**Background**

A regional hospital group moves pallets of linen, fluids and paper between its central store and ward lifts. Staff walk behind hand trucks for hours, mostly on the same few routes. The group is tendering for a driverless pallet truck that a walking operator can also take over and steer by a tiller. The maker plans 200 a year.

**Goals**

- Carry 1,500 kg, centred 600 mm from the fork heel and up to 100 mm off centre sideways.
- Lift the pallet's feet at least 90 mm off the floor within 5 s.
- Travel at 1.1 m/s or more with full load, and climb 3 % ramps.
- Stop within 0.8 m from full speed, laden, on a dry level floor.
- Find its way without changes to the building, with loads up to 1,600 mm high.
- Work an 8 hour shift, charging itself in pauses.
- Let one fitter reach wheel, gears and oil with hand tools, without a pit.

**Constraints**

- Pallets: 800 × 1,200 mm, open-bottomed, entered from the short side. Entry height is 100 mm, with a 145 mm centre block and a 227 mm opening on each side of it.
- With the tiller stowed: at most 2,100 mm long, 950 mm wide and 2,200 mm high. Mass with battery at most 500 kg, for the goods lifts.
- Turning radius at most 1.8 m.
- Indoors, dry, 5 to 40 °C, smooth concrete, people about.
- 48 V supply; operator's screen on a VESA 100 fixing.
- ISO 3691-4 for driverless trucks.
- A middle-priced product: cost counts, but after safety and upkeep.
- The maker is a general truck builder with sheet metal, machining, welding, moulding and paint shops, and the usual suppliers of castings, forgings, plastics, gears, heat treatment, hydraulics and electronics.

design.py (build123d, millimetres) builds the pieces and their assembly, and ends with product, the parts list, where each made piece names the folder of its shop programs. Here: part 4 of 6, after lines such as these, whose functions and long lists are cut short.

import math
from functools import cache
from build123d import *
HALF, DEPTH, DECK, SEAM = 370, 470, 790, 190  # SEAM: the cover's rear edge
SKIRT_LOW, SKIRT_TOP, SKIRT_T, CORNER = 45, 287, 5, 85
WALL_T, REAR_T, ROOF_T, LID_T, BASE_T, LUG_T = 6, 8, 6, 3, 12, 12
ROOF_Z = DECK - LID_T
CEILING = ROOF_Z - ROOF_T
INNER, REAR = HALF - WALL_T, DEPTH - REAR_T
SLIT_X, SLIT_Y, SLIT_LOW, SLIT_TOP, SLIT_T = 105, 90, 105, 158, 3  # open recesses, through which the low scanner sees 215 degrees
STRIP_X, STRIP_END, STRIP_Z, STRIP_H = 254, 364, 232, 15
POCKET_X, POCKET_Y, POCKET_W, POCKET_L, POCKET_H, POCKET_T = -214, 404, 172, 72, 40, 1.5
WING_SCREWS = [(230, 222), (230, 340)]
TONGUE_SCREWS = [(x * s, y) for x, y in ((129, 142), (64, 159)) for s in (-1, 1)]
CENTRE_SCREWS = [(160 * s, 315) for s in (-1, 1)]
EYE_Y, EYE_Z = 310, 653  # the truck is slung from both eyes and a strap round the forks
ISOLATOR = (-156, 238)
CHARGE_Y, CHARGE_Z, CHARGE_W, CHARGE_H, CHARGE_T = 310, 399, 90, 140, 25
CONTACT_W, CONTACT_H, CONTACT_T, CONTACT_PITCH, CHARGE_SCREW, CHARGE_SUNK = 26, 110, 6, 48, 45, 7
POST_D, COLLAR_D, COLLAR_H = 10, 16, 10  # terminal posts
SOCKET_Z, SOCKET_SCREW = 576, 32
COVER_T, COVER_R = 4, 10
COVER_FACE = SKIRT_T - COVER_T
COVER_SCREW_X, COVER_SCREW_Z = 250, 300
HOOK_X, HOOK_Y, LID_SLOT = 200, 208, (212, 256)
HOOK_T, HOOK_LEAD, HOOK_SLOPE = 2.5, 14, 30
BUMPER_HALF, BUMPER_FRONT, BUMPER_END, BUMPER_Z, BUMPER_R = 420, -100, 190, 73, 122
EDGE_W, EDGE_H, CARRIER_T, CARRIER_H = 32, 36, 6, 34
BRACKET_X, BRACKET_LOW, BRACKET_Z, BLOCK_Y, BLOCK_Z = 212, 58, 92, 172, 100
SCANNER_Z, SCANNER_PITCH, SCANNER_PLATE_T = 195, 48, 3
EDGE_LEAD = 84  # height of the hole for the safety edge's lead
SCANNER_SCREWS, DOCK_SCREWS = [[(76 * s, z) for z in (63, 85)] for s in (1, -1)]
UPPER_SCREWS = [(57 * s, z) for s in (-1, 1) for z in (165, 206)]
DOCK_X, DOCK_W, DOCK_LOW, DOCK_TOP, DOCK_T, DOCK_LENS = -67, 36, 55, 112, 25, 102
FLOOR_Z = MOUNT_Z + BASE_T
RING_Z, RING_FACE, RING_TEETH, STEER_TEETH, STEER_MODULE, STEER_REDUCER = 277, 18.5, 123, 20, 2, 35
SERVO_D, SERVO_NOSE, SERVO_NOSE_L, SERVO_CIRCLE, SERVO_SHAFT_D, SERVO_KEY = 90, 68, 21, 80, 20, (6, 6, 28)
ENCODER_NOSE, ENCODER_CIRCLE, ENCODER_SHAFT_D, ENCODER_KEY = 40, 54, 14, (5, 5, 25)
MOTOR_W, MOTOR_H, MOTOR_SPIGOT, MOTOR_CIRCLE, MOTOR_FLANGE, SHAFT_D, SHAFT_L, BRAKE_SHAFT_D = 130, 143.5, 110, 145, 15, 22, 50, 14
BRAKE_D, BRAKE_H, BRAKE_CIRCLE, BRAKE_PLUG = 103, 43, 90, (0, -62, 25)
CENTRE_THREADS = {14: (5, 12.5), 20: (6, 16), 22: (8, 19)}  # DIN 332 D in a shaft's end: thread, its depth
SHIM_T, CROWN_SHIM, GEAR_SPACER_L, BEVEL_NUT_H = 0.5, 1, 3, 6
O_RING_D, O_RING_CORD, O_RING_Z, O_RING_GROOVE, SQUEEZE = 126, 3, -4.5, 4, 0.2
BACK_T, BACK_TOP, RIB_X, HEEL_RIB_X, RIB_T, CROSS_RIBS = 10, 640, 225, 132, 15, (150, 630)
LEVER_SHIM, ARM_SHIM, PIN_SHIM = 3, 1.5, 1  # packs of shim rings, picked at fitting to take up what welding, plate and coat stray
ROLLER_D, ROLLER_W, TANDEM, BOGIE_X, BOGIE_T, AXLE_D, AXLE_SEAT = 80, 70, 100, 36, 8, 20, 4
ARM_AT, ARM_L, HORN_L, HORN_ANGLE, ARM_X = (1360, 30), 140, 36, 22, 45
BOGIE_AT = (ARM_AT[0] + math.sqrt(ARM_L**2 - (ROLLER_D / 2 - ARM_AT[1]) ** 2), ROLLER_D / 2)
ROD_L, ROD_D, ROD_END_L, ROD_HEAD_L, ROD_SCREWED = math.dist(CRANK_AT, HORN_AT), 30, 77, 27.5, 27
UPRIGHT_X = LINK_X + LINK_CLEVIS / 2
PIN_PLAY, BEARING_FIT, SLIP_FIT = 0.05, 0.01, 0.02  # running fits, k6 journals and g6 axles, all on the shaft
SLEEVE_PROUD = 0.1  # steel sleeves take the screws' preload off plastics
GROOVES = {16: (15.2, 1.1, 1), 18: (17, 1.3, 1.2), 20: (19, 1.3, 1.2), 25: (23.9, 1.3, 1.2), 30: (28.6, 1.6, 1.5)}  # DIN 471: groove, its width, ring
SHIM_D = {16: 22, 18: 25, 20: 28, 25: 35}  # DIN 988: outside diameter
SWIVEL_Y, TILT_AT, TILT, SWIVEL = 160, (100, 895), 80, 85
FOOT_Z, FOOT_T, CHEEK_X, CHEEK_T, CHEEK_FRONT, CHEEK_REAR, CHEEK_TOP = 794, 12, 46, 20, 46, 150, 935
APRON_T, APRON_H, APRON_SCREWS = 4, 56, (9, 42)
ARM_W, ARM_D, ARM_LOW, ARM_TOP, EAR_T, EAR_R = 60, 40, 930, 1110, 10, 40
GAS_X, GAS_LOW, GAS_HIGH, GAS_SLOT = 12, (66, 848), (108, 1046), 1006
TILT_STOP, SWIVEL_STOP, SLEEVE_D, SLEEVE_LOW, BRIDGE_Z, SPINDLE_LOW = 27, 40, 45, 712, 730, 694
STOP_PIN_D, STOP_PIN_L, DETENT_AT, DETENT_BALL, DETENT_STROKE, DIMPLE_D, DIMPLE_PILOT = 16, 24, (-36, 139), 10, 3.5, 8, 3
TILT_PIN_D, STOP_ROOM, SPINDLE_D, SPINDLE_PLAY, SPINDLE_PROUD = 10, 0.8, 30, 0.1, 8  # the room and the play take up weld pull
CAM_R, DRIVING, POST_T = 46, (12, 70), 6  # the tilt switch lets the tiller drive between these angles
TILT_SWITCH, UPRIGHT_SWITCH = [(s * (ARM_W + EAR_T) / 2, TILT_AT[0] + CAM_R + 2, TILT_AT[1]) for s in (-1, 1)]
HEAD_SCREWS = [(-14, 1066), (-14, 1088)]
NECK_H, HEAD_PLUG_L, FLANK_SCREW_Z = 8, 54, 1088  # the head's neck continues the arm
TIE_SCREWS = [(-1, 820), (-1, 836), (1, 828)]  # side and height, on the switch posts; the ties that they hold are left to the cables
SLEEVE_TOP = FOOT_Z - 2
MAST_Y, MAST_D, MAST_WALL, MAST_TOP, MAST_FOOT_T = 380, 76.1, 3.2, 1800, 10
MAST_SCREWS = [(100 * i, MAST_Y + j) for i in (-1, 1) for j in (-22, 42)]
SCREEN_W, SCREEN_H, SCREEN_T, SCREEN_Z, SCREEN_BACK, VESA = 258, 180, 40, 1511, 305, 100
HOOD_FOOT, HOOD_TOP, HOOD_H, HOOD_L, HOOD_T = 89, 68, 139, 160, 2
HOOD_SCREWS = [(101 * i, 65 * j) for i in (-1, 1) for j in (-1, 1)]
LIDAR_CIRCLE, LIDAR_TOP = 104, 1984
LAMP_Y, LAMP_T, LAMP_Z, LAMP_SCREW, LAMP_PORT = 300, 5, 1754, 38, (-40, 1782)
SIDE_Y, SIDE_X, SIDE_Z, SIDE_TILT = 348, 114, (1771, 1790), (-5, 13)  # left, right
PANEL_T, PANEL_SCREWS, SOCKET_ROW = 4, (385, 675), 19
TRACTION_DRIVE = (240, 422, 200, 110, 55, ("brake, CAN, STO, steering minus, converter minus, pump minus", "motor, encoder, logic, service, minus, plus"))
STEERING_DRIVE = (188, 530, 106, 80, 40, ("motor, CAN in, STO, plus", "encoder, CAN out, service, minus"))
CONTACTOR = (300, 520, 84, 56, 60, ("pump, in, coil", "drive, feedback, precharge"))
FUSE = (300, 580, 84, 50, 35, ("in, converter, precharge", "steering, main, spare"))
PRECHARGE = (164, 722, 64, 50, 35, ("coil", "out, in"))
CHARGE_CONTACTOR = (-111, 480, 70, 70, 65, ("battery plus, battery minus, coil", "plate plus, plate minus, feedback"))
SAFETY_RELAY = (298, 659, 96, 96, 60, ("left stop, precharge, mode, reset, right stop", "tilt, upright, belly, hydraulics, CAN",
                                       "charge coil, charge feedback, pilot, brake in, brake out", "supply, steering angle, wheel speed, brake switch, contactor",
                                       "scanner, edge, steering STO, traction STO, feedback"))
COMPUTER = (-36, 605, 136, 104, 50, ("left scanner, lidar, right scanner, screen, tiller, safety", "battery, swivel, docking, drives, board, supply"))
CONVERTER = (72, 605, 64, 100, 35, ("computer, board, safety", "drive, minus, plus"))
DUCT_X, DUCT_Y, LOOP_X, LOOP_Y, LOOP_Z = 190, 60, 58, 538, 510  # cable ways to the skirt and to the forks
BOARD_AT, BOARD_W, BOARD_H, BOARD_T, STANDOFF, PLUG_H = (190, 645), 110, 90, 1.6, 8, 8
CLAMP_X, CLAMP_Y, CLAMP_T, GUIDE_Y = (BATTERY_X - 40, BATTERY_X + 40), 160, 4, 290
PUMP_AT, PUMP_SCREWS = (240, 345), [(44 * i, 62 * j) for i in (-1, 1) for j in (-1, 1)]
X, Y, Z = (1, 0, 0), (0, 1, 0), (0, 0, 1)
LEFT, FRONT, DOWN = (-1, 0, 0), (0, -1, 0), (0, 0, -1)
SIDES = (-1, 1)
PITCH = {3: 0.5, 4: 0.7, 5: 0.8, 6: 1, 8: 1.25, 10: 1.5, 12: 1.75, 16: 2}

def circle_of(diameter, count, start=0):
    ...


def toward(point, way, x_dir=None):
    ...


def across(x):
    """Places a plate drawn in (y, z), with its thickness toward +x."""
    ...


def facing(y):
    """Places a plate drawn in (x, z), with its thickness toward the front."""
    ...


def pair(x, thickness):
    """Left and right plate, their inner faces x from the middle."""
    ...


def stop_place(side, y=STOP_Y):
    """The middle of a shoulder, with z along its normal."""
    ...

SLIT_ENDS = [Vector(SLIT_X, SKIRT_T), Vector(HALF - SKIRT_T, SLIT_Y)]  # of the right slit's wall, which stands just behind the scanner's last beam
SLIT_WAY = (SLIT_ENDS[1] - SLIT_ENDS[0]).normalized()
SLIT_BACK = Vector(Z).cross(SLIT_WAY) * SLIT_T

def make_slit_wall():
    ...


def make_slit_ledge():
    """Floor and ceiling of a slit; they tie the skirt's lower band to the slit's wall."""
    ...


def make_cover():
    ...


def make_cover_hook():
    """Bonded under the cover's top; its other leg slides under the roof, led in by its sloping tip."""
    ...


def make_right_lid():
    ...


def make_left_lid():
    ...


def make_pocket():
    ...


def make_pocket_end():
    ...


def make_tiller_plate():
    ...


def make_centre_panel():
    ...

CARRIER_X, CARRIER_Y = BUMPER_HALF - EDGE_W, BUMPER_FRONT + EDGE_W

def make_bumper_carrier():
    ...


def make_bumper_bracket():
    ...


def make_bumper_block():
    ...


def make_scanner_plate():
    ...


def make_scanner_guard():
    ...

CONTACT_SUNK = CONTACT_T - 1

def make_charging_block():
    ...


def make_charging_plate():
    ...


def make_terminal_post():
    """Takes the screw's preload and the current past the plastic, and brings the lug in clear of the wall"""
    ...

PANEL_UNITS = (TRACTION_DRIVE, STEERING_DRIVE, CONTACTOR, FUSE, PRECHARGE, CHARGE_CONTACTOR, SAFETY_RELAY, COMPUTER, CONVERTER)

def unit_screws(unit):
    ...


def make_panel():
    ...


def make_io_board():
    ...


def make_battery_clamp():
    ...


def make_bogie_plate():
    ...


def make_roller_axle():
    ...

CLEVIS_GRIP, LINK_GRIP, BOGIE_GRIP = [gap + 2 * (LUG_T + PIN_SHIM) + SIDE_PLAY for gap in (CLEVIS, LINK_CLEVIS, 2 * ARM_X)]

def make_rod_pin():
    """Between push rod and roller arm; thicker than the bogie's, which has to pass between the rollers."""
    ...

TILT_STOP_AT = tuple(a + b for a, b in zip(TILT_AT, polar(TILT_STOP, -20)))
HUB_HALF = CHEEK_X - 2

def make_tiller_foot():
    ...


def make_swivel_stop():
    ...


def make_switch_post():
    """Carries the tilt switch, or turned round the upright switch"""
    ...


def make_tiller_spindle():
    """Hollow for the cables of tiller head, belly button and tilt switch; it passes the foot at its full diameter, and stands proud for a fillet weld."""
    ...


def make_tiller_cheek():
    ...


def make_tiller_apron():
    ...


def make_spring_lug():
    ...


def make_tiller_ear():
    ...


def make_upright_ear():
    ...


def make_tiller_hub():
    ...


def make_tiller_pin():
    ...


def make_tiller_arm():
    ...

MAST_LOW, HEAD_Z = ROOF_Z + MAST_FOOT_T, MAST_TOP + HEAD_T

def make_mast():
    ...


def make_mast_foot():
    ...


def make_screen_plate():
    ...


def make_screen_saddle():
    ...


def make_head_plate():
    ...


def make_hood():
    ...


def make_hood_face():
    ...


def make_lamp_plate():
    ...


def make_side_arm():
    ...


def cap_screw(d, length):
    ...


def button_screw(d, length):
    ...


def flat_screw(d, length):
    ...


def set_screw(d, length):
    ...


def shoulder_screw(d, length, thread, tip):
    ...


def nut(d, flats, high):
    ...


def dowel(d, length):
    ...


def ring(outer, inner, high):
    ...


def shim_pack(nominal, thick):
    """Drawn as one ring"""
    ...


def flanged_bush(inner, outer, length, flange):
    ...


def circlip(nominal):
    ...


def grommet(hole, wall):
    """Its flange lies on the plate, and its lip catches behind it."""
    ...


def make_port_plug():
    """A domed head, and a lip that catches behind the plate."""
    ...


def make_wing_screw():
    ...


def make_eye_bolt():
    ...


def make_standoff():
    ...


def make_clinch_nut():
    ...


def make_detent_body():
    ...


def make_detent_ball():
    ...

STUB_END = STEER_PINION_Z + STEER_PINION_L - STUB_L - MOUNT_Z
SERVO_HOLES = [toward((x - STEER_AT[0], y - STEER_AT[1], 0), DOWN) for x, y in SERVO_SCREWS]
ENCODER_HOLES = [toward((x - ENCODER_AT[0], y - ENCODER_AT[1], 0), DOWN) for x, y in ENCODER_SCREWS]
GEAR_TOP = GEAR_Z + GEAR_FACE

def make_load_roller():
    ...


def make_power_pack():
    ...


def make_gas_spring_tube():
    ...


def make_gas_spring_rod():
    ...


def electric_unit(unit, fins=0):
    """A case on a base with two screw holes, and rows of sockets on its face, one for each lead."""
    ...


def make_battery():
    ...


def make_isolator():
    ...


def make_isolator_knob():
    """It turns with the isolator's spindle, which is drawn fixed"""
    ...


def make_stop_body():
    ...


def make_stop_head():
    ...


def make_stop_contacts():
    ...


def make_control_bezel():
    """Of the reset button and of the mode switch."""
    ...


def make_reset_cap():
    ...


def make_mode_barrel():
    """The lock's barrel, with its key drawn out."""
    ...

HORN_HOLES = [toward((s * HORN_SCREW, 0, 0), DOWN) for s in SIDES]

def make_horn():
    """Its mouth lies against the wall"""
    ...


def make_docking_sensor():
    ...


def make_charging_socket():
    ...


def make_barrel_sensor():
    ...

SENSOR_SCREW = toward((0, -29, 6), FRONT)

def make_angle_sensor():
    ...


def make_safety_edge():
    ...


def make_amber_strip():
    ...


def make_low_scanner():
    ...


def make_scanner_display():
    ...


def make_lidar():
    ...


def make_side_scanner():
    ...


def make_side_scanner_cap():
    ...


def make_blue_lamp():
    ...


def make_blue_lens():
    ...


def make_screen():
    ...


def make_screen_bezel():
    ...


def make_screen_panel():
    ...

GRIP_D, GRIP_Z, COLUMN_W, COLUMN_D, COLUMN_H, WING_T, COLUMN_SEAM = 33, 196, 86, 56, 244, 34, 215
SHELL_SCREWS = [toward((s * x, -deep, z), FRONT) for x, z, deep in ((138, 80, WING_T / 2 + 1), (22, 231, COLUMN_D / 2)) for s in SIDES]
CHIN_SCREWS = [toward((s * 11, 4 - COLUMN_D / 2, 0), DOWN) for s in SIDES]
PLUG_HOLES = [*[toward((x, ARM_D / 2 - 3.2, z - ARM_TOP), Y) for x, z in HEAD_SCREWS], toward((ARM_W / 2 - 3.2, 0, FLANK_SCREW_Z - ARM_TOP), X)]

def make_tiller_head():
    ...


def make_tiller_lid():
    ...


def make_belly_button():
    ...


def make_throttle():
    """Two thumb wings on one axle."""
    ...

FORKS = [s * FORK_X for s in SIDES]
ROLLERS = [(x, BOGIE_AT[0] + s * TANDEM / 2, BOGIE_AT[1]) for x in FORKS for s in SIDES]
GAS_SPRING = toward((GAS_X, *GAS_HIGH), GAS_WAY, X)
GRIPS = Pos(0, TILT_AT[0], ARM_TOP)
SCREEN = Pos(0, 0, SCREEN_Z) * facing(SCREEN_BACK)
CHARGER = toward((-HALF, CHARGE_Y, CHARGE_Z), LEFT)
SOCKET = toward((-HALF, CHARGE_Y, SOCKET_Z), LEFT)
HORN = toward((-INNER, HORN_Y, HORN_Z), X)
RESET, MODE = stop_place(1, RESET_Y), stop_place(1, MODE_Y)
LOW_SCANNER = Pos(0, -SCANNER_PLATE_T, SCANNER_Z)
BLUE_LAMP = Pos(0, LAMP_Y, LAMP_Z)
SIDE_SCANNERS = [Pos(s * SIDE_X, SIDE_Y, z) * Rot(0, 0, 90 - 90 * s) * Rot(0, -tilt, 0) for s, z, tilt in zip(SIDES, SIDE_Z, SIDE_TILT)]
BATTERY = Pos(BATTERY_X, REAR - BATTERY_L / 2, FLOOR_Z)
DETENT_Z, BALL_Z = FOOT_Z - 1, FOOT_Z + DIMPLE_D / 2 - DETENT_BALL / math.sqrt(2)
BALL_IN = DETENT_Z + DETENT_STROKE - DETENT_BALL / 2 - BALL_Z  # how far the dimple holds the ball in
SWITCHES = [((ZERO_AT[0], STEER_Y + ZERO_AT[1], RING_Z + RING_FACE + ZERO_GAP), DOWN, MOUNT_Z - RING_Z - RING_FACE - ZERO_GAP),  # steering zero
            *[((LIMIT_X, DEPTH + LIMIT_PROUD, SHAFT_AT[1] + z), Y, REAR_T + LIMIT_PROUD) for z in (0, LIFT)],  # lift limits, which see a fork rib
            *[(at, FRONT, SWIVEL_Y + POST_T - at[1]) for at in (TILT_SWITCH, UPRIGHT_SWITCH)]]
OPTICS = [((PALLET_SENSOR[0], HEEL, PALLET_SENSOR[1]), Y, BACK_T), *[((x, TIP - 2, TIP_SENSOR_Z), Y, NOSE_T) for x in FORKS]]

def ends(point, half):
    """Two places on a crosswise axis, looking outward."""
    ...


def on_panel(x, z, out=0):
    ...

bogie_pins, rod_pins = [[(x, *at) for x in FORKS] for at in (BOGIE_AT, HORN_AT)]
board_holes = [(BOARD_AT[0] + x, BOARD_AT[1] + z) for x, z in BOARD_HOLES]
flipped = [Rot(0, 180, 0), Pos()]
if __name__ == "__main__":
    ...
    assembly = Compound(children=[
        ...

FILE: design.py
        *[toward(at, X) * make_rod_pin() for at in rod_pins],  # Rod pin
        *[p * shim_pack(18, PIN_SHIM) for at in rod_pins for p in ends(at, ARM_X + LUG_T)],  # Rod shim
        *[p * circlip(18) for at in rod_pins for p in ends(at, BOGIE_GRIP / 2)],  # Rod circlip
        *[p * make_bogie_plate() for x in FORKS for p in ends((x, *BOGIE_AT), BOGIE_X)],  # Bogie plate
        *[p * ring(18, 16, BOGIE_T) for x in FORKS for p in ends((x, *BOGIE_AT), BOGIE_X)],  # Bogie bush
        *[toward(at, X) * make_roller_axle() for at in ROLLERS],  # Roller axle
        *[p * ring(28, 20, BOGIE_X - ROLLER_W / 2) for at in ROLLERS for p in ends(at, ROLLER_W / 2)],  # Roller shim
        *[toward((x - ROLLER_W / 2 + 14, y, z), X) * ring(26, AXLE_D + 0.2, ROLLER_W - 28) for x, y, z in ROLLERS],  # Roller spacer
        *[p * flat_screw(6, 16) for at in ROLLERS for p in ends(at, BOGIE_X + BOGIE_T)],  # Axle screw
        *[toward(at, X) * make_load_roller() for at in ROLLERS],  # Load roller
        *[p * ring(28.6, 20, 14) for at in ROLLERS for p in ends(at, ROLLER_W / 2 - 14)],  # Roller bearing inner
        *[p * ring(47, 29.2, 14) for at in ROLLERS for p in ends(at, ROLLER_W / 2 - 14)],  # Roller bearing outer
        # Sensors
        *[toward(at, way) * make_barrel_sensor() for at, way, _ in SWITCHES[:3]],  # Proximity switch
        toward(*SWITCHES[3][:2]) * make_barrel_sensor(),  # Tilt switch-1
        toward(*SWITCHES[4][:2]) * make_barrel_sensor(),  # Upright switch-1
        *[toward(at, way) * toward((0, 0, -behind), DOWN) * nut(12, 17, 4) for at, way, behind in SWITCHES],  # Switch nut
        *[toward(at, way) * make_barrel_sensor() for at, way, _ in OPTICS],  # Optical sensor
        *[toward(at, way) * toward((0, 0, -behind), DOWN) * nut(12, 17, 4) for at, way, behind in OPTICS],  # Sensor nut
        # Hydraulics, battery and electrics
        Pos(*PUMP_AT, FLOOR_Z) * make_power_pack(),  # Power pack-1
        *[Pos(PUMP_AT[0] + x, PUMP_AT[1] + y, FLOOR_Z + 8) * cap_screw(8, 16) for x, y in PUMP_SCREWS],  # Pump screw
        BATTERY * make_battery(),  # Battery-1
        *[Pos(x, CLAMP_Y, FLOOR_Z) * make_battery_clamp() for x in CLAMP_X],  # Battery clamp
        *[Pos(x, CLAMP_Y, FLOOR_Z + CLAMP_T) * cap_screw(8, 16) for x in CLAMP_X],  # Clamp screw
        facing(SEAM) * make_panel(),  # Panel-1
        *[on_panel(s * (UPRIGHT_X + LUG_T / 2), z) * cap_screw(6, 16) for s in SIDES for z in PANEL_SCREWS],  # Panel screw
        on_panel(*TRACTION_DRIVE[:2]) * electric_unit(TRACTION_DRIVE, 12),  # Traction drive-1
        on_panel(*STEERING_DRIVE[:2]) * electric_unit(STEERING_DRIVE, 6),  # Steering drive-1
        on_panel(*CONTACTOR[:2]) * electric_unit(CONTACTOR),  # Main contactor-1
        on_panel(*FUSE[:2]) * electric_unit(FUSE),  # Fuse block-1
        on_panel(*PRECHARGE[:2]) * electric_unit(PRECHARGE),  # Precharge relay-1
        on_panel(*CHARGE_CONTACTOR[:2]) * electric_unit(CHARGE_CONTACTOR),  # Charge contactor-1
        on_panel(*SAFETY_RELAY[:2]) * electric_unit(SAFETY_RELAY),  # Safety controller-1
        on_panel(*COMPUTER[:2]) * electric_unit(COMPUTER, 10),  # Navigation computer-1
        on_panel(*CONVERTER[:2]) * electric_unit(CONVERTER, 3),  # Converter-1
        *[on_panel(x, z, 3) * cap_screw(4, 8) for unit in PANEL_UNITS for x, z in unit_screws(unit)],  # Unit screw
        *[on_panel(x, z) * make_standoff() for x, z in board_holes],  # Board standoff
        on_panel(*BOARD_AT, STANDOFF) * make_io_board(),  # IO board-1
        *[on_panel(x, z, STANDOFF + BOARD_T) * cap_screw(3, 6) for x, z in board_holes],  # Board screw
        Pos(DUCT_X, DUCT_Y, FLOOR_Z) * grommet(36, BASE_T),  # Duct grommet-1
        toward((LOOP_X, REAR, LOOP_Z), FRONT) * grommet(24, REAR_T),  # Wall grommet-1
        Pos(LOOP_X, LOOP_Y, CROSS_RIBS[0] + BACK_T) * grommet(20, BACK_T),  # Rib grommet-1
        *[toward((0, SKIRT_T, z), Y) * grommet(16, SKIRT_T) for z in (EDGE_LEAD, SCANNER_Z)],  # Skirt grommet
        *[toward((0, MAST_Y - MAST_D / 2, z), FRONT) * grommet(22, MAST_WALL + 0.6) for z in (SCREEN_Z, LAMP_Z)],  # Mast grommet
        # Side fittings
        CHARGER * make_charging_block(),  # Charging block-1
        *[CHARGER * Pos(0, s * CHARGE_SCREW) * ring(8, 6.2, CHARGE_T - CHARGE_SUNK + SLEEVE_PROUD) for s in SIDES],  # Charging block sleeve
        *[CHARGER * Pos(0, s * CHARGE_SCREW, CHARGE_T - CHARGE_SUNK + SLEEVE_PROUD) * cap_screw(6, 25) for s in SIDES],  # Charging block screw
        *[CHARGER * Pos(s * CONTACT_PITCH / 2, 0, CHARGE_T - CONTACT_SUNK) * make_charging_plate() for s in SIDES],  # Charging plate
        *[CHARGER * Pos(s * CONTACT_PITCH / 2, 0, -SLEEVE_PROUD) * make_terminal_post() for s in SIDES],  # Terminal post
        *[CHARGER * Pos(s * CONTACT_PITCH / 2, 0, CHARGE_T + 1) * flat_screw(6, 50) for s in SIDES],  # Terminal screw
        *[CHARGER * toward((s * CONTACT_PITCH / 2, 0, z - COLLAR_H - SLEEVE_PROUD), DOWN) * nut(6, 10, 5.2) for z in (0, -5.2) for s in SIDES],  # Terminal nut
        SOCKET * make_charging_socket(),  # Charging socket-1
        *[SOCKET * Pos(0, s * SOCKET_SCREW, 9) * button_screw(5, 16) for s in SIDES],  # Socket screw
        HORN * make_horn(),  # Horn-1
        *[HORN * p * Pos(0, 0, WALL_T) * button_screw(6, 12) for p in HORN_HOLES],  # Horn screw
        *[p * make_eye_bolt() for p in ends((0, EYE_Y, EYE_Z), HALF)],  # Lifting eye
        *[p * toward((0, 0, 0), DOWN) * nut(12, 18, 10.8) for p in ends((0, EYE_Y, EYE_Z), INNER)],  # Eye nut
        *[stop_place(s) * make_stop_body() for s in SIDES],  # Stop button
        *[stop_place(s) * make_stop_head() for s in SIDES],  # Stop button head
        *[stop_place(s) * make_stop_contacts() for s in SIDES],  # Stop contacts
        RESET * make_control_bezel(),  # Reset button-1
        RESET * make_reset_cap(),  # Reset cap-1
        RESET * make_stop_contacts(),  # Reset contacts-1
        MODE * make_control_bezel(),  # Mode switch-1
        MODE * make_mode_barrel(),  # Mode barrel-1
        MODE * make_stop_contacts(),  # Mode contacts-1
        # Skirt fittings and bumper
        *[Pos(0, 0, (SLIT_LOW + SLIT_TOP) / 2) * p * toward(SLIT_ENDS[0], SLIT_BACK, SLIT_WAY) * make_slit_wall() for p in flipped],  # Slit wall
        *[Pos(0, 0, z) * p * make_slit_ledge() for p in flipped for z in (SLIT_LOW - SLIT_T / 2, SLIT_TOP + SLIT_T / 2)],  # Slit ledge
        *[Pos(0, 0, STRIP_Z) * p * make_amber_strip() for p in flipped],  # Amber strip
        facing(0) * make_scanner_plate(),  # Scanner plate-1
        Pos(0, -SCANNER_PLATE_T, 100) * make_scanner_guard(),  # Scanner guard-1
        *[toward((x, -SCANNER_PLATE_T, z), FRONT) * button_screw(5, 8) for x, z in SCANNER_SCREWS],  # Scanner plate screw
        *[toward((x, -SCANNER_PLATE_T, z), FRONT) * button_screw(5, 8) for x, z in UPPER_SCREWS],  # Upper plate screw
        facing(-SCANNER_PLATE_T) * make_docking_sensor(),  # Docking sensor-1
        *[toward((x, -SCANNER_PLATE_T - DOCK_T, z), FRONT) * button_screw(5, 35) for x, z in DOCK_SCREWS],  # Docking sensor screw
        LOW_SCANNER * make_low_scanner(),  # Low scanner-1
        LOW_SCANNER * make_scanner_display(),  # Scanner display-1
        *[toward((s * SCANNER_PITCH / 2, 0, SCANNER_Z), Y) * cap_screw(5, 10) for s in SIDES],  # Low scanner screw
        Pos(0, 0, BUMPER_Z) * make_bumper_carrier(),  # Bumper carrier-1
        *[Pos(s * BRACKET_X, 0, 0) * make_bumper_bracket() for s in SIDES],  # Bumper bracket
        *[Pos(0, BLOCK_Y, BLOCK_Z) * p * make_bumper_block() for p in pair(HALF, CARRIER_X - CARRIER_T - HALF)],  # Bumper block
        Pos(0, 0, BUMPER_Z) * make_safety_edge(),  # Safety edge-1
        *[toward((s * BRACKET_X, -CARRIER_T, BRACKET_Z), FRONT) * button_screw(5, 12) for s in SIDES],  # Bracket screw
        *[p * toward((0, 0, 0), DOWN) * cap_screw(8, 16) for p in ends((0, BLOCK_Y, BLOCK_Z), HALF - SKIRT_T)],  # Bumper screw
        # Deck and cover
        Pos(0, 0, ROOF_Z) * make_centre_panel(),  # Centre panel-1
        Pos(0, 0, ROOF_Z) * make_tiller_plate(),  # Tiller plate-1
        *[Pos(x, y, DECK) * button_screw(5, 8) for x, y in TONGUE_SCREWS + CENTRE_SCREWS],  # Centre panel screw
        Pos(*ISOLATOR, DECK) * make_isolator(),  # Isolator-1
        Pos(*ISOLATOR, DECK) * nut(22, 27, 3),  # Isolator nut-1
        Pos(*ISOLATOR, DECK) * make_isolator_knob(),  # Isolator knob-1
        Pos(0, 0, ROOF_Z) * make_left_lid(),  # Left lid-1
        Pos(0, 0, ROOF_Z) * make_right_lid(),  # Right lid-1
        Pos(POCKET_X, POCKET_Y, ROOF_Z) * make_pocket(),  # Pocket-1
        *[Pos(POCKET_X, POCKET_Y, ROOF_Z) * p * make_pocket_end() for p in pair(POCKET_W / 2, POCKET_T)],  # Pocket end
        *[Pos(s * x, y, DECK) * make_wing_screw() for s in SIDES for x, y in WING_SCREWS],  # Wing screw
        Pos() * make_cover(),  # Cover-1
        *[Pos(s * HOOK_X, 0, 0) * make_cover_hook() for s in SIDES],  # Cover hook
        *[toward((s * HOOK_X, HOOK_Y, CEILING - HOOK_T), DOWN) * make_clinch_nut() for s in SIDES],  # Hook nut
        *[Pos(s * HOOK_X, HOOK_Y, ROOF_Z) * button_screw(5, 12) for s in SIDES],  # Hook screw
        *[toward((s * COVER_SCREW_X, SKIRT_T, COVER_SCREW_Z), FRONT) * ring(7, 5.2, COVER_T + SLEEVE_PROUD) for s in SIDES],  # Cover sleeve
        *[toward((s * COVER_SCREW_X, COVER_FACE - SLEEVE_PROUD, COVER_SCREW_Z), FRONT) * button_screw(5, 10) for s in SIDES],  # Cover screw
        # Tiller
        *[toward((0, SWIVEL_Y, z), way) * flanged_bush(30, 34, 16, 42) for z, way in ((SLEEVE_LOW, DOWN), (SLEEVE_TOP, Z))],  # Spindle bush
        Pos(0, 0, FOOT_Z) * make_tiller_foot(),  # Tiller foot-1
        Pos(0, SWIVEL_Y, SPINDLE_LOW) * make_tiller_spindle(),  # Tiller spindle-1
        Pos(0, SWIVEL_Y, SLEEVE_LOW - 3.7) * circlip(30),  # Spindle circlip-1
        Pos(0, SWIVEL_Y, SLEEVE_LOW) * make_angle_sensor(),  # Angle sensor-1
        Pos(0, SWIVEL_Y, SPINDLE_LOW + 1) * ring(42, 30, 10),  # Magnet ring-1
        Pos(0, SWIVEL_Y - SLEEVE_D / 2 - 6, SLEEVE_LOW + 6) * toward((0, 0, 0), FRONT) * set_screw(4, 6),  # Angle sensor screw-1
        Pos(0, SWIVEL_Y + SWIVEL_STOP, FOOT_Z + FOOT_T - STOP_PIN_L) * make_swivel_stop(),  # Swivel stop-1
        *[p * make_switch_post() for p in (facing(SWIVEL_Y + POST_T), toward((0, SWIVEL_Y, 0), Y, LEFT))],  # Switch post
        *[toward((s * UPRIGHT_SWITCH[0], SWIVEL_Y, z), FRONT) * button_screw(4, 6) for s, z in TIE_SCREWS],  # Tie screw
        Pos(*DETENT_AT, DETENT_Z) * make_detent_body(),  # Detent-1
        Pos(*DETENT_AT, DETENT_Z - BALL_IN) * make_detent_ball(),  # Detent ball-1
        toward((*DETENT_AT, CEILING), DOWN) * nut(16, 24, 8),  # Detent nut-1
        *[p * make_tiller_cheek() for p in pair(CHEEK_X, CHEEK_T)],  # Tiller cheek
        across(GAS_X - 15) * make_spring_lug(),  # Spring lug-1
        Pos(0, 0, FOOT_Z) * facing(CHEEK_FRONT) * make_tiller_apron(),  # Tiller apron-1
        *[toward((s * (CHEEK_X + CHEEK_T / 2), CHEEK_FRONT - APRON_T, FOOT_Z + z), FRONT) * button_screw(6, 12) for s in SIDES for z in APRON_SCREWS],  # Apron screw
        toward((0, *TILT_AT), X) * make_tiller_pin(),  # Tiller pin-1
        *[Pos(s * (CHEEK_X + CHEEK_T / 2), TILT_AT[0], TILT_AT[1] + 40 - PIN_PLAY / 2) * set_screw(8, 30) for s in SIDES],  # Tiller pin screw
        *[p * dowel(TILT_PIN_D, 40) for p in ends((0, *TILT_STOP_AT), CHEEK_X + CHEEK_T - 40)],  # Tilt stop
        *[toward((s * (CHEEK_X + CHEEK_T / 2), TILT_STOP_AT[0] + 21, TILT_STOP_AT[1]), Y) * set_screw(5, 16) for s in SIDES],  # Tilt stop screw
        Pos(0, TILT_AT[0], ARM_LOW) * make_tiller_arm(),  # Tiller arm-1
        across(-ARM_W / 2 - EAR_T) * make_tiller_ear(),  # Tiller ear-1
        across(ARM_W / 2) * make_upright_ear(),  # Upright ear-1
        toward((0, *TILT_AT), X) * make_tiller_hub(),  # Tiller hub-1
        *[p * flanged_bush(20, 23, 16.5, 30) for p in ends((0, *TILT_AT), HUB_HALF)],  # Tiller bush
        GAS_SPRING * make_gas_spring_tube(),  # Gas spring tube-1
        GAS_SPRING * make_gas_spring_rod(),  # Gas spring rod-1
        toward((-ARM_W / 2, *GAS_HIGH), X) * dowel(6, ARM_W),  # Gas spring pin-1
        toward((GAS_X - 3.5, *GAS_HIGH), LEFT) * ring(8, 6.2, 35),  # Long pin sleeve-1
        toward((GAS_X + 3.5, *GAS_HIGH), X) * ring(8, 6.2, 11),  # Short pin sleeve-1
        toward((GAS_X - 5, *GAS_LOW), X) * shoulder_screw(6, 10, 5, 9.5),  # Gas spring screw-1
        GRIPS * make_tiller_head(),  # Tiller head-1
        GRIPS * make_tiller_lid(),  # Tiller lid-1
        GRIPS * make_belly_button(),  # Belly button-1
        GRIPS * Pos(0, 0, GRIP_Z) * make_throttle(),  # Throttle-1

        *[GRIPS * p * button_screw(4, 10) for p in SHELL_SCREWS],  # Tiller shell screw
        *[toward((x, TILT_AT[0] + ARM_D / 2, z), Y) * button_screw(6, 16) for x, z in HEAD_SCREWS],  # Tiller head screw
        toward((ARM_W / 2, TILT_AT[0], FLANK_SCREW_Z), X) * button_screw(6, 16),  # Tiller flank screw-1
        *[GRIPS * p * button_screw(4, 10) for p in CHIN_SCREWS],  # Tiller chin screw
        # Mast, screen and sensor head
        Pos(0, 0, ROOF_Z) * make_mast_foot(),  # Mast foot-1
        *[Pos(x, y, MAST_LOW) * cap_screw(10, 30) for x, y in MAST_SCREWS],  # Mast screw
        Pos(0, MAST_Y, MAST_LOW) * make_mast(),  # Mast-1
        *[Pos(0, MAST_Y, SCREEN_Z - 3 + s * 33) * make_screen_saddle() for s in SIDES],  # Screen saddle
        SCREEN * Pos(0, 0, -3) * make_screen_plate(),  # Screen plate-1
        SCREEN * make_screen(),  # Screen-1
        SCREEN * make_screen_bezel(),  # Screen bezel-1
        SCREEN * make_screen_panel(),  # Screen panel-1
        *[SCREEN * toward((i * VESA / 2, j * VESA / 2, -3), DOWN) * cap_screw(4, 10) for i in SIDES for j in SIDES],  # Screen screw
        Pos(0, MAST_Y, MAST_TOP) * make_head_plate(),  # Head plate-1
        facing(LAMP_Y + LAMP_T) * make_lamp_plate(),  # Lamp plate-1
        *[Pos(0, SIDE_Y, 0) * Rot(0, 0, 90 - 90 * s) * facing(0) * make_side_arm() for s in SIDES],  # Side arm
        Pos(0, MAST_Y, HEAD_Z) * make_lidar(),  # Lidar-1
        *[toward((x, MAST_Y + y, MAST_TOP), DOWN) * cap_screw(5, 12) for x, y in circle_of(LIDAR_CIRCLE, 4, 45)],  # Lidar screw
        Pos(0, MAST_Y, HEAD_Z) * make_hood(),  # Hood-1
        *[Pos(0, 0, HEAD_Z) * facing(y) * make_hood_face() for y in (MAST_Y - HOOD_L / 2, MAST_Y + HOOD_L / 2 + HOOD_T)],  # Hood face
        *[Pos(x, MAST_Y + y, HEAD_Z + HOOD_T) * cap_screw(5, 8) for x, y in HOOD_SCREWS],  # Hood screw
        BLUE_LAMP * make_blue_lamp(),  # Blue lamp-1
        BLUE_LAMP * make_blue_lens(),  # Blue lens-1
        *[BLUE_LAMP * toward((s * LAMP_SCREW, -3, 0), FRONT) * button_screw(5, 8) for s in SIDES],  # Lamp screw
        toward((LAMP_PORT[0], LAMP_Y, LAMP_PORT[1]), FRONT) * make_port_plug(),  # Port plug-1
        *[p * make_side_scanner() for p in SIDE_SCANNERS],  # Side scanner
        SIDE_SCANNERS[0] * make_side_scanner_cap(),  # Left scanner cap-1
        SIDE_SCANNERS[1] * make_side_scanner_cap(),  # Right scanner cap-1
        *[p * toward((0, 2, 0), Y) * cap_screw(6, 12) for p in SIDE_SCANNERS],  # Side scanner screw
    ])

    pieces, copies = {}, {}

    def listed(name, count, entry):
        pieces[name], copies[name] = entry, [f"{name}-{k + 1}" for k in range(count)]

    def made(material, finish, counts):
        for name, count in counts.items():
            listed(name, count, {"folder": name.lower().replace(" ", "_"), "material": material, "finish": finish})

    def standard(finish, table, **more):
        for name, (count, size) in table.items():
            listed(name, count, {"bought": size, "finish": finish, **more})

    def bought(sold_as, material, finish, parts, **more):
        """parts: name, count and grams of one; threads belong to the first."""
        for k, (name, count, grams) in enumerate(parts):
            listed(name, count, {"bought": sold_as, "material": material, "finish": finish if isinstance(finish, str) else finish[k], "grams": grams,
                                 **(more if k == 0 else {})})

    def thread(d, depth, *places, male=False, pitch=None):
        places = [p if isinstance(p, Location) else Pos(*p) for p in places]
        return [{"male": male, "d": d, "pitch": pitch or PITCH[d], "from": list(p.position), "to": list((p * Pos(0, 0, -depth)).position)} for p in places]

    def every(*names):
        return [copy for name in names for copy in copies.get(name, [name])]

    def share(k, parts, *names):
        """The k-th of equal shares of these pieces' copies: of two, 0 is left and 1 is right."""
        return [copy for name in names for copy in copies[name][k * len(copies[name]) // parts:(k + 1) * len(copies[name]) // parts]]

    S235, S355, BLACK, GREY, ZINC, BRIGHT, DARK = "mild steel S235", "structural steel S355", "#1b1c1f paint", "#2b2d31 paint", "zinc steel", "steel", "blackened steel"
    YELLOW, PLASTIC, RED = "#f7a800 plastic", "#1a1b1e plastic", "#e02428 plastic"
    made(S235, BLACK, {
        "Base plate": 1, "Left wall": 1, "Right wall": 1, "Rear wall": 1, "Roof": 1, "Upright": 2, "Mast seat": 1, "Hanger lug": 2, "Bridge": 1, "Spindle sleeve": 1,
        "Lever lug": 2, "Cylinder lug": 2, "Wall rib": 2, "Castor post": 2, "Castor pad": 2, "Skirt": 1, "Skirt lug": 2, "Cover tab": 2, "Battery guide": 2,
        "Scanner plate": 1, "Scanner guard": 1, "Bumper carrier": 1, "Bumper bracket": 2, "Bumper block": 2, "Tiller plate": 1, "Centre panel": 1, "Left lid": 1,
        "Right lid": 1, "Pocket": 1, "Pocket end": 2, "Tiller cheek": 2, "Spring lug": 1, "Switch post": 2, "Tiller apron": 1, "Tiller arm": 1, "Tiller ear": 1,
        "Tiller hub": 1, "Mast foot": 1, "Mast": 1, "Screen saddle": 2, "Screen plate": 1, "Head plate": 1, "Lamp plate": 1, "Side arm": 2, "Hood": 1,
        "Hood face": 2, "Slit wall": 2, "Slit ledge": 4, "Upright ear": 1})
    made(S235, ZINC, {"Module plate": 1, "Gear lid": 1, "Gear cover": 1, "Battery clamp": 2, "Panel": 1, "Cover hook": 2})
    made(S355, GREY, {
        "Fork": 2, "Fork nose": 2, "Nose rim": 2, "Fork stiffener": 4, "Exit lug": 2, "Back plate": 1, "Fork rib": 2, "Heel rib": 2, "Cross rib": 2, "Lifting nose": 2,
        "Link lug": 4,
        "Lever cheek": 4, "Torsion tube": 1, "Upper link": 2, "Push rod": 2, "Rod head": 2, "Arm plate": 4, "Arm sleeve": 2, "Bogie plate": 4})
    made(S355, BLACK, {"Swivel stop": 1, "Tiller spindle": 1})
    made("wear steel 450 HB", BLACK, {"Tiller foot": 1})
    made("steel C45", BRIGHT, {"Ring gear": 1, "Steering pinion": 1, "Encoder pinion": 1, "Bearing spacer": 1, "Gear spacer": 1, "Cone spacer": 1, "Wheel hub": 1,
                               "Roller axle": 4, "Link pin": 4, "Tiller pin": 1, "Bearing cartridge": 1, "Steering washer": 1, "Encoder washer": 1})
    made("steel DC01", BRIGHT, {"Bevel shim": 1})
    made("case-hardening steel 16MnCr5", BRIGHT, {"Motor pinion": 1, "Spur gear": 1})
    made("alloy steel 42CrMo4", BRIGHT, {"Wheel shaft": 1, "Lever shaft": 1, "Clevis pin": 6, "Arm pin": 2, "Bogie pin": 2, "Rod pin": 2})
    made("cast iron", "grey paint", {"Gear housing": 1})
    made("ABS", YELLOW, {"Cover": 1})
    made("acetal (POM)", "#0a8f3c plastic", {"Charging block": 1})
    made("acetal (POM)", "white plastic", {"Exit roller": 2})
    made("copper", "copper", {"Charging plate": 2, "Terminal post": 2})
    made("FR4", "green", {"IO board": 1})
    # Every screw of the drive module, the linkage, the tiller and the mast goes in with threadlocker.
    standard(ZINC, {
        "Castor screw": (8, "ISO4762 M8x16"), "Module screw": (8, "ISO4762 M12x25"), "Outer ring screw": (12, "ISO4762 M8x25"), "Motor screw": (4, "ISO4762 M8x25"),
        "Brake screw": (3, "ISO4762 M5x50"), "Servo screw": (4, "ISO4762 M6x25"), "Inner ring screw": (12, "ISO4762 M8x30"), "Housing screw": (5, "ISO4762 M10x30"),
        "Gear cover screw": (6, "ISO10642 M6x16"), "Zero flag": (1, "ISO4762 M6x12"), "Wheel screw": (6, "ISO4762 M10x25"), "Jam nut": (2, "ISO4035 M20x1.5"),
        "Axle screw": (8, "ISO10642 M6x16"), "Pump screw": (4, "ISO4762 M8x16"), "Clamp screw": (2, "ISO4762 M8x16"), "Panel screw": (4, "ISO4762 M6x16"),
        "Unit screw": (2 * len(PANEL_UNITS), "ISO4762 M4x8"), "Board screw": (4, "ISO4762 M3x6"), "Charging block screw": (2, "ISO4762 M6x25"), "Hook nut": (2, "CLINCH M5"),
        "Detent nut": (1, "ISO4035 M16"), "Socket screw": (2, "ISO7380 M5x16"), "Eye nut": (2, "ISO4032 M12"), "Scanner plate screw": (2, "ISO7380 M5x8"),
        "Low scanner screw": (2, "ISO4762 M5x10"), "Bumper screw": (2, "ISO4762 M8x16"), "Centre panel screw": (6, "ISO7380 M5x8"), "Hook screw": (2, "ISO7380 M5x12"),
        "Cover screw": (2, "ISO7380 M5x10"), "Apron screw": (4, "ISO7380 M6x12"), "Tiller shell screw": (4, "ISO7380 M4x10"), "Tiller head screw": (2, "ISO7380 M6x16"),
        "Screen screw": (4, "ISO4762 M4x10"), "Lidar screw": (4, "ISO4762 M5x12"), "Lamp screw": (2, "ISO7380 M5x8"), "Side scanner screw": (2, "ISO4762 M6x12"),
        "Encoder screw": (4, "ISO4762 M5x25"), "Skirt screw": (4, "ISO4762 M8x16"), "Docking sensor screw": (2, "ISO7380 M5x35"),
        "Steering pinion screw": (1, "ISO10642 M6x20"), "Encoder pinion screw": (1, "ISO10642 M5x16"), "Cartridge screw": (4, "ISO10642 M6x20"),
        "Tiller chin screw": (2, "ISO7380 M4x10"), "Tie screw": (len(TIE_SCREWS), "ISO7380 M4x6"), "Gear lid screw": (2, "ISO10642 M6x16")})
    standard(DARK, {"Bracket screw": (2, "ISO7380 M5x12"), "Tiller pin screw": (2, "ISO4026 M8x30"), "Angle sensor screw": (1, "ISO4026 M4x6"),
                    "Mast screw": (4, "ISO4762 M10x30"), "Hood screw": (4, "ISO4762 M5x8"), "Motor pinion screw": (1, "ISO4762 M8x45"),
                    "Tilt stop screw": (2, "ISO4026 M5x16"), "Upper plate screw": (4, "ISO7380 M5x8"), "Horn screw": (2, "ISO7380 M6x12"),
                    "Tiller flank screw": (1, "ISO7380 M6x16")})
    standard(BRIGHT, {"Housing dowel": (2, "ISO2338 10x30"), "Gas spring pin": (1, "ISO2338 6x60")})
    # A charging lead's ring lug lies between the two nuts of its terminal, under a rubber boot; lugs, boots and plugs are left to the cables
    standard("brass", {"Terminal screw": (2, "ISO10642 M6x50"), "Terminal nut": (4, "ISO4032 M6")}, material="brass")
    standard("black rubber", {"Cover seal": (1, f"ORING {O_RING_D}x{O_RING_CORD}")}, material="rubber NBR")
    bought("hardened dowel pin 10 m6 x 40, steel, ISO 8734", "hardened steel, 60 HRC", BRIGHT, [("Tilt stop", 2, 24.7)])
    bought("taper screw plug DIN906 M10x1, steel, hexagon socket 5", S235, DARK, [("Oil plug", 2, 3.9)], threads=thread(10, 8, (0, 0, 0), male=True, pitch=1))
    bought("ball plunger M16 x 24, slot, steel, 50 to 110 N", "steel", (DARK, BRIGHT), [("Detent", 1, 28.8), ("Detent ball", 1, 4.1)],
           threads=thread(16, 24, (0, 0, 0), male=True))
    bought("shim ring 20 x 28 x 1, steel, DIN 988", "steel", BRIGHT, [("Roller shim", 8, 2.4)])
    for name, count, d, thick, grams in (("Lever shim", 4, 25, LEVER_SHIM, 11.1), ("Arm shim", 8, 20, ARM_SHIM, 3.6), ("Clevis shim", 12, 20, PIN_SHIM, 2.4),
                                         ("Link shim", 8, 20, PIN_SHIM, 2.4), ("Bogie shim", 4, 16, PIN_SHIM, 1.4),
                                          ("Rod shim", 4, 18, PIN_SHIM, 1.9)):
        bought(f"shim ring pack {d} x {SHIM_D[d]} x {thick}, steel, DIN 988", "steel", BRIGHT, [(name, count, grams)])
    # The crown's shim is picked at fitting, and sets the backlash.
    bought("shim ring 30 x 42 x 1, steel, DIN 988", "steel", BRIGHT, [("Crown shim", 1, 5.3)])
    bought("steel spacer sleeve 20.2 x 26 x 42", "steel", BRIGHT, [("Roller spacer", 4, 69)])
    bought("breather plug M10x1, brass, with a sintered filter", "brass", "brass", [("Breather", 1, 14)], threads=thread(10, 8, (0, 0, 0), male=True, pitch=1))
    bought("taper roller bearing 32005, 25 x 47 x 15", "bearing steel 100Cr6", BRIGHT, [("Bevel bearing outer", 2, 39), ("Bevel bearing inner", 2, 74)])
    bought("sealed ball bearing 6204-2RS, 20 x 47 x 14", "bearing steel 100Cr6", BRIGHT, [("Roller bearing inner", 8, 38), ("Roller bearing outer", 8, 68)])
    for name, count, d in (("Bogie circlip", 4, 16), ("Rod circlip", 4, 18), ("Link circlip", 8, 20), ("Clevis circlip", 12, 20), ("Arm circlip", 4, 20),
                           ("Lever shaft circlip", 2, 25), ("Spindle circlip", 1, 30)):
        bought(f"shaft circlip DIN 471 {d} x {GROOVES[d][2]}, groove {GROOVES[d][0]} x {GROOVES[d][1]}", "spring steel", DARK, [(name, count, round(d * d / 300, 1))],
               flexible=True)
    for name, count, size, grams in (("Lug bush", 4, "20 x 23 x 11.5, flange 30", 11), ("Link bush", 8, "20 x 23 x 11.5, flange 30", 11),
                                     ("Tiller bush", 2, "20 x 23 x 16.5, flange 30", 15),
                                     ("Arm bush", 4, "20 x 23 x 21.5, flange 30", 19), ("Tube bush", 2, "25 x 28 x 21.5, flange 35", 23),
                                     ("Spindle bush", 2, "30 x 34 x 16, flange 42", 31)):
        bought("flanged composite bush " + size, "steel, PTFE lined", ZINC, [(name, count, grams)])
    for name, count, hole, grams in (("Duct grommet", 1, 36, 5), ("Wall grommet", 1, 24, 2.5), ("Mast grommet", 2, 22, 1.7), ("Rib grommet", 1, 20, 2.2),
                                     ("Skirt grommet", 2, 16, 1.2)):
        bought(f"push-in cable grommet for a {hole} mm hole", "rubber EPDM", "black rubber", [(name, count, grams)])
    bought("push-in blind grommet for a 14 mm hole", "rubber EPDM", "black rubber", [("Port plug", 1, 2.2)])
    for name, count, size, long in (("Cover sleeve", 2, "5.2 x 7", COVER_T + SLEEVE_PROUD), ("Long pin sleeve", 1, "6.2 x 8", 35), ("Short pin sleeve", 1, "6.2 x 8", 11),
                                    ("Charging block sleeve", 2, "6.2 x 8", CHARGE_T - CHARGE_SUNK + SLEEVE_PROUD)):
        bought(f"steel spacer sleeve {size} x {long}", "steel", ZINC, [(name, count, round(0.15 * long, 1))])
    bought("wrapped composite bush 16 x 18 x 8", "steel, PTFE lined", ZINC, [("Bogie bush", 4, 3.2)])
    bought("wrapped composite bush 18 x 20 x 15", "steel, PTFE lined", ZINC, [("Rod bush", 4, 6.7)])
    bought("parallel key DIN6885 A 8 x 7 x 20, steel C45", "steel C45", BRIGHT, [("Gear key", 2, 8)])
    bought("parallel key DIN6885 A 8 x 7 x 40, steel C45", "steel C45", BRIGHT, [("Crown key", 2, 16.8)])
    bought("radial lip seal DIN 3760 A 38 x 52 x 7, NBR", "rubber NBR", "black rubber", [("Input seal", 1, 11)])
    bought("self-locking shaft nut M20 x 1, hexagon 30", "steel", BRIGHT, [("Bevel nut", 1, 21)], threads=thread(20, BEVEL_NUT_H, (0, 0, BEVEL_NUT_H), pitch=1))
    bought("radial lip seal DIN 3760 A 40 x 62 x 7, NBR", "rubber NBR", "black rubber", [("Shaft seal", 1, 20)])
    bought("taper roller bearing 32006, 30 x 55 x 17", "bearing steel 100Cr6", BRIGHT, [("Taper bearing cup", 2, 56), ("Taper bearing cone", 2, 114)])
    bought("self-locking shaft nut M30 x 1.5, hexagon 41", "steel", BRIGHT, [("Shaft nut", 1, 40)], threads=thread(30, 7, (0, 0, 7), pitch=1.5))
    for name, count in (("Switch nut", len(SWITCHES)), ("Sensor nut", len(OPTICS))):
        bought("thin panel nut M12x1, hexagon 17, 4 thick, brass", "brass", "nickel", [(name, count, 4.5)], threads=thread(12, 4, (0, 0, 4), pitch=1))
    bought("thin panel nut M22x1.5, hexagon 27, 3 thick, brass", "brass", DARK, [("Isolator nut", 1, 6)], threads=thread(22, 3, (0, 0, 3), pitch=1.5))
    bought("shoulder screw 12 x 25, M10, ISO 7379, 12.9", "steel", DARK, [("Exit roller screw", 2, 48)], threads=thread(10, 16, (0, 0, 0), male=True))
    bought("shoulder screw 6 x 10, M5, ISO 7379, 12.9", "steel", DARK, [("Gas spring screw", 1, 6)], threads=thread(5, 9.5, (0, 0, 0), male=True))
    bought("wing screw M6 x 10, DIN 316", "steel", ZINC, [("Wing screw", 4, 12)], threads=thread(6, 10, (0, 0, 0), male=True))
    bought("eye bolt DIN580 M12", "steel", ZINC, [("Lifting eye", 2, 150)], threads=thread(12, 20.5, (0, 0, 0), male=True))
    bought("brass board pillar M3, 8 high, with a 6 mm stud", "brass", "brass", [("Board standoff", 4, 1.7)],
           threads=thread(3, 6, (0, 0, 0), male=True) + thread(3, 6, (0, 0, STANDOFF)))
    bought("female rod end M20 x 1.5", "steel", ZINC, [("Rod end", 2, 286), ("Rod end ball", 2, 94)], threads=thread(20, 33, (0, 0, ROD_END_L), pitch=1.5))
    bought("sprung stabiliser castor 100 x 32 with polyurethane tread, plate 100 x 85, 300 kg, 600 N preload, 12 mm travel", "zinc steel",
           (ZINC, ZINC, ZINC, "#b5452b plastic"), [("Castor plate", 2, 900), ("Castor plunger", 2, 520), ("Castor fork", 2, 304), ("Castor wheel", 2, 198)])
    bought("crossed roller bearing RU148G, 90 x 210 x 25, sealed, 12 holes in each ring, counterbored from opposite faces", "bearing steel 100Cr6", BRIGHT,
           [("Slewing outer ring", 1, 3041), ("Slewing inner ring", 1, 1859)])
    bought("servo motor 48 V 1570 W, 5 N m, 3000 rpm, frame 130, shaft 22 with key and centre thread, with a safety encoder of two outputs", "aluminium",
           ("black paint", BRIGHT), [("Traction motor", 1, 6200), ("Traction rotor", 1, 2600)],
           threads=thread(5, 12, *[(x, y, MOTOR_H) for x, y in circle_of(BRAKE_CIRCLE, 3, 90)]))
    bought("spring-applied brake 12 N m, 24 V 25 W, with varistor and release monitoring", "steel", ZINC, [("Brake", 1, 1350), ("Brake disc", 1, 150)])
    bought(f"servo motor 48 V 400 W, 1.27 N m, 3000 rpm, with planetary reducer {STEER_REDUCER}:1, frame 90, taper roller output bearings for 4 kN radial, "
           "shaft 20 with key and centre thread", "aluminium", ("black paint", BRIGHT),
           [("Steering servo", 1, 4400), ("Servo shaft", 1, 220)], threads=thread(6, 12, *SERVO_HOLES))
    bought("absolute multiturn safety encoder, CANopen Safety, 24 V, on flange 60, shaft 14 with key and centre thread", "aluminium", ("aluminium", BRIGHT),
           [("Steering encoder", 1, 380), ("Encoder shaft", 1, 110)], threads=thread(5, 12, *ENCODER_HOLES))
    for name, d, z in (("Traction rotor", SHAFT_D, -SHAFT_L), ("Servo shaft", SERVO_SHAFT_D, STUB_END), ("Encoder shaft", ENCODER_SHAFT_D, STUB_END)):
        pieces[name]["threads"] = thread(*CENTRE_THREADS[d], toward((0, 0, z), DOWN))
    bought("spiral bevel reducer set 7:1, module 3, lapped", "case-hardening steel 16MnCr5", BRIGHT, [("Bevel pinion", 1, 420), ("Crown wheel", 1, 1630)],
           threads=thread(20, BEVEL_NUT_H + 3, (0, 0, GEAR_TOP + BEVEL_NUT_H + 2), male=True, pitch=1))
    bought("press-on tyre 230 x 85 x 190, polyurethane on a steel band, 1120 kg", "polyurethane", "#b5452b plastic", [("Drive tyre", 1, 2600)])
    bought("load roller 80 x 70, polyurethane on steel, for two 6204, 500 kg", "polyurethane", "#b5452b plastic", [("Load roller", 4, 800)])
    bought("hydraulic cylinder 40/25 x 120, eye ends for 20 mm pins, 180 bar, with hose-burst valve", "steel", ("black paint", "chrome"),
           [("Cylinder barrel", 1, 2300), ("Cylinder ram", 1, 1470)])
    bought("hydraulic power pack 48 V 0.8 kW, 2.3 l/min, 160 bar, with tank, filler neck, check, relief and 24 V lowering valve, shut when dead", "steel",
           "grey paint", [("Power pack", 1, 11000)])
    bought("gas spring with eyes 6/15, stroke 70, length 205, 150 N", "steel", ("black paint", "chrome"), [("Gas spring tube", 1, 58), ("Gas spring rod", 1, 30)])
    bought("LiFePO4 battery pack 48 V 46 Ah, 150 A, with protection, thermistors, CAN and a switched, fused charging input", "steel", "#30506e paint",
           [("Battery", 1, 27000)])
    bought("servo drive 48 V, 40 A, 120 A peak, CANopen, with STO, brake output and a 24 V logic supply", "aluminium", "aluminium", [("Traction drive", 1, 1300)])
    bought("servo drive 48 V, 12 A, 36 A peak, CANopen, with STO", "aluminium", "aluminium", [("Steering drive", 1, 400)])
    bought("contactor 48 V 150 A, coil 24 V, with mirror contact", "PA6", PLASTIC, [("Main contactor", 1, 430)])
    bought("precharge relay 48 V 10 A, coil 24 V, with a resistor of 22 ohm, 25 W", "PA6", PLASTIC, [("Precharge relay", 1, 90)])
    bought("two-pole contactor 48 V 80 A, coil 24 V, with mirror contact", "PA6", PLASTIC, [("Charge contactor", 1, 380)])
    bought("fuse block 80 V with fuses of 100 A, 25 A, 10 A and 5 A", "PA6", PLASTIC, [("Fuse block", 1, 160)])
    bought("safety controller 24 V, two channels, PL d, with speed monitor, two relay outputs of two force-guided contacts each, feedback inputs and CAN", "PA6",
           "#e6c200 plastic", [("Safety controller", 1, 300)])
    bought("fanless navigation computer 24 V 30 W with inertial sensor, 4 Ethernet and 7 CAN sockets, Wi-Fi", "aluminium", "aluminium", [("Navigation computer", 1, 900)])
    bought("DC converter 48 V to 24 V, 240 W, fused", "aluminium", "aluminium", [("Converter", 1, 350)])
    bought("battery isolator 48 V 125 A, M22 bush", "PA6", PLASTIC, [("Isolator", 1, 220)],
           threads=thread(22, 8 + LID_T + ROOF_T, (0, 0, 8), male=True, pitch=1.5) + thread(10, 20, (0, 0, 30), male=True))
    bought("lobed knob 46, M10", "PA6", PLASTIC, [("Isolator knob", 1, 40)], threads=thread(10, 20, (0, 0, 30)))
    bought("emergency stop button 40, for a 22.3 hole, twist to release", "PA6", (YELLOW, RED), [("Stop button", 2, 25), ("Stop button head", 2, 20)],
           threads=thread(22, 13, (0, 0, 0), male=True, pitch=1))
    bought("contact block, two break contacts 24 V 3 A, with M22 fixing collar", "PA6", PLASTIC, [("Stop contacts", 2, 35)],
           threads=thread(22, 13 - ROOF_T, (0, 0, -ROOF_T), pitch=1))
    bought("industrial push button 22 mm, momentary, flush", "zinc", ("chrome", "chrome"), [("Reset button", 1, 28), ("Reset cap", 1, 8)],
           threads=thread(22, 13, (0, 0, 0), male=True, pitch=1))
    bought("panel key switch 22 mm, 2 positions, maintained, key free in both", "zinc", (PLASTIC, "chrome"), [("Mode switch", 1, 28), ("Mode barrel", 1, 22)],
           threads=thread(22, 13, (0, 0, 0), male=True, pitch=1))
    for name, kind in (("Reset contacts", "one make contact"), ("Mode contacts", "one make and one break contact")):
        bought(f"contact block, {kind} 24 V 3 A, with M22 fixing collar", "PA6", PLASTIC, [(name, 1, 35)], threads=thread(22, 13 - ROOF_T, (0, 0, -ROOF_T), pitch=1))
    bought("electronic horn 24 V 7 W, 95 dB", "PA6", PLASTIC, [("Horn", 1, 90)], threads=thread(6, 8, *HORN_HOLES))
    bought("infrared docking sensor 24 V 1 W, CAN", "PC", PLASTIC, [("Docking sensor", 1, 60)])
    bought("charging socket 48 V 50 A with shrouded contacts, pilot contact and cap", "PA6", PLASTIC, [("Charging socket", 1, 120)])
    barrel_thread = thread(12, 50, (0, 0, 0), male=True, pitch=1)
    bought("inductive proximity switch M12 x 1, range 4 mm, 24 V, PNP", "brass", "nickel", [("Proximity switch", 3, 30)], threads=barrel_thread)
    for name in ("Tilt switch", "Upright switch"):
        bought("fail-safe inductive switch M12 x 1, range 4 mm, 24 V, two OSSD outputs, PL d", "brass", "nickel", [(name, 1, 30)], threads=barrel_thread)
    bought("photoelectric sensor M12 x 1, diffuse, range set from 20 to 300 mm, 24 V, PNP", "brass", "nickel", [("Optical sensor", len(OPTICS), 30)], threads=barrel_thread)
    bought("ring angle sensor, CANopen, 24 V", "PA6", PLASTIC, [("Angle sensor", 1, 60), ("Magnet ring", 1, 30)], threads=thread(4, 6.5, SENSOR_SCREW))
    bought("safety edge 32 x 36, 8.2 kilohm, self-adhesive", "rubber EPDM", "#26272a rubber", [("Safety edge", 1, 900)])
    bought("LED strip in silicone, amber, 24 V 3 W, self-adhesive", "silicone", "#ffa200 plastic", [("Amber strip", 2, 7)])
    bought("safety laser scanner 24 V 4 W, 270 degrees, switched fields", "aluminium", (PLASTIC, "#2f8fd0 plastic"), [("Low scanner", 1, 450), ("Scanner display", 1, 2)],
           threads=thread(5, 10, *[toward((s * SCANNER_PITCH / 2, 0, 0), Y) for s in SIDES]))
    bought("navigation lidar 24 V 10 W, 360 degrees, Ethernet", "aluminium", PLASTIC, [("Lidar", 1, 1500)],
           threads=thread(5, 8, *[(x, y, 8) for x, y in circle_of(LIDAR_CIRCLE, 4, 45)]))
    bought("obstacle scanner 24 V 3 W, Ethernet", "PC", (PLASTIC, PLASTIC, YELLOW), [("Side scanner", 2, 130), ("Left scanner cap", 1, 40), ("Right scanner cap", 1, 40)],
           threads=thread(6, 10, toward((0, -2, 0), Y)))
    bought("blue spot lamp, LED, 24 V 6 W", "aluminium", (PLASTIC, "#1f45ff plastic"), [("Blue lamp", 1, 220), ("Blue lens", 1, 15)])
    bought("touch screen 10.1 inch, 24 V 12 W, VESA 100", "aluminium", ("aluminium", PLASTIC, "#eef0f2 plastic"),
           [("Screen", 1, 1300), ("Screen bezel", 1, 40), ("Screen panel", 1, 150)],
           threads=thread(4, 9, *[toward((i * VESA / 2, j * VESA / 2, 0), DOWN) for i in SIDES for j in SIDES]))
    bought("tiller head with throttles, lift, lower and horn keys, CANopen, 24 V, and a belly button with two break contacts", "PA6-GF30",
           (PLASTIC, "#4a4f58 plastic", "#d6304e plastic", YELLOW),
           [("Tiller head", 1, 1500), ("Tiller lid", 1, 80), ("Belly button", 1, 60), ("Throttle", 1, 90)],
           threads=thread(4, 12, *SHELL_SCREWS, *CHIN_SCREWS) + thread(6, 14, *PLUG_HOLES))
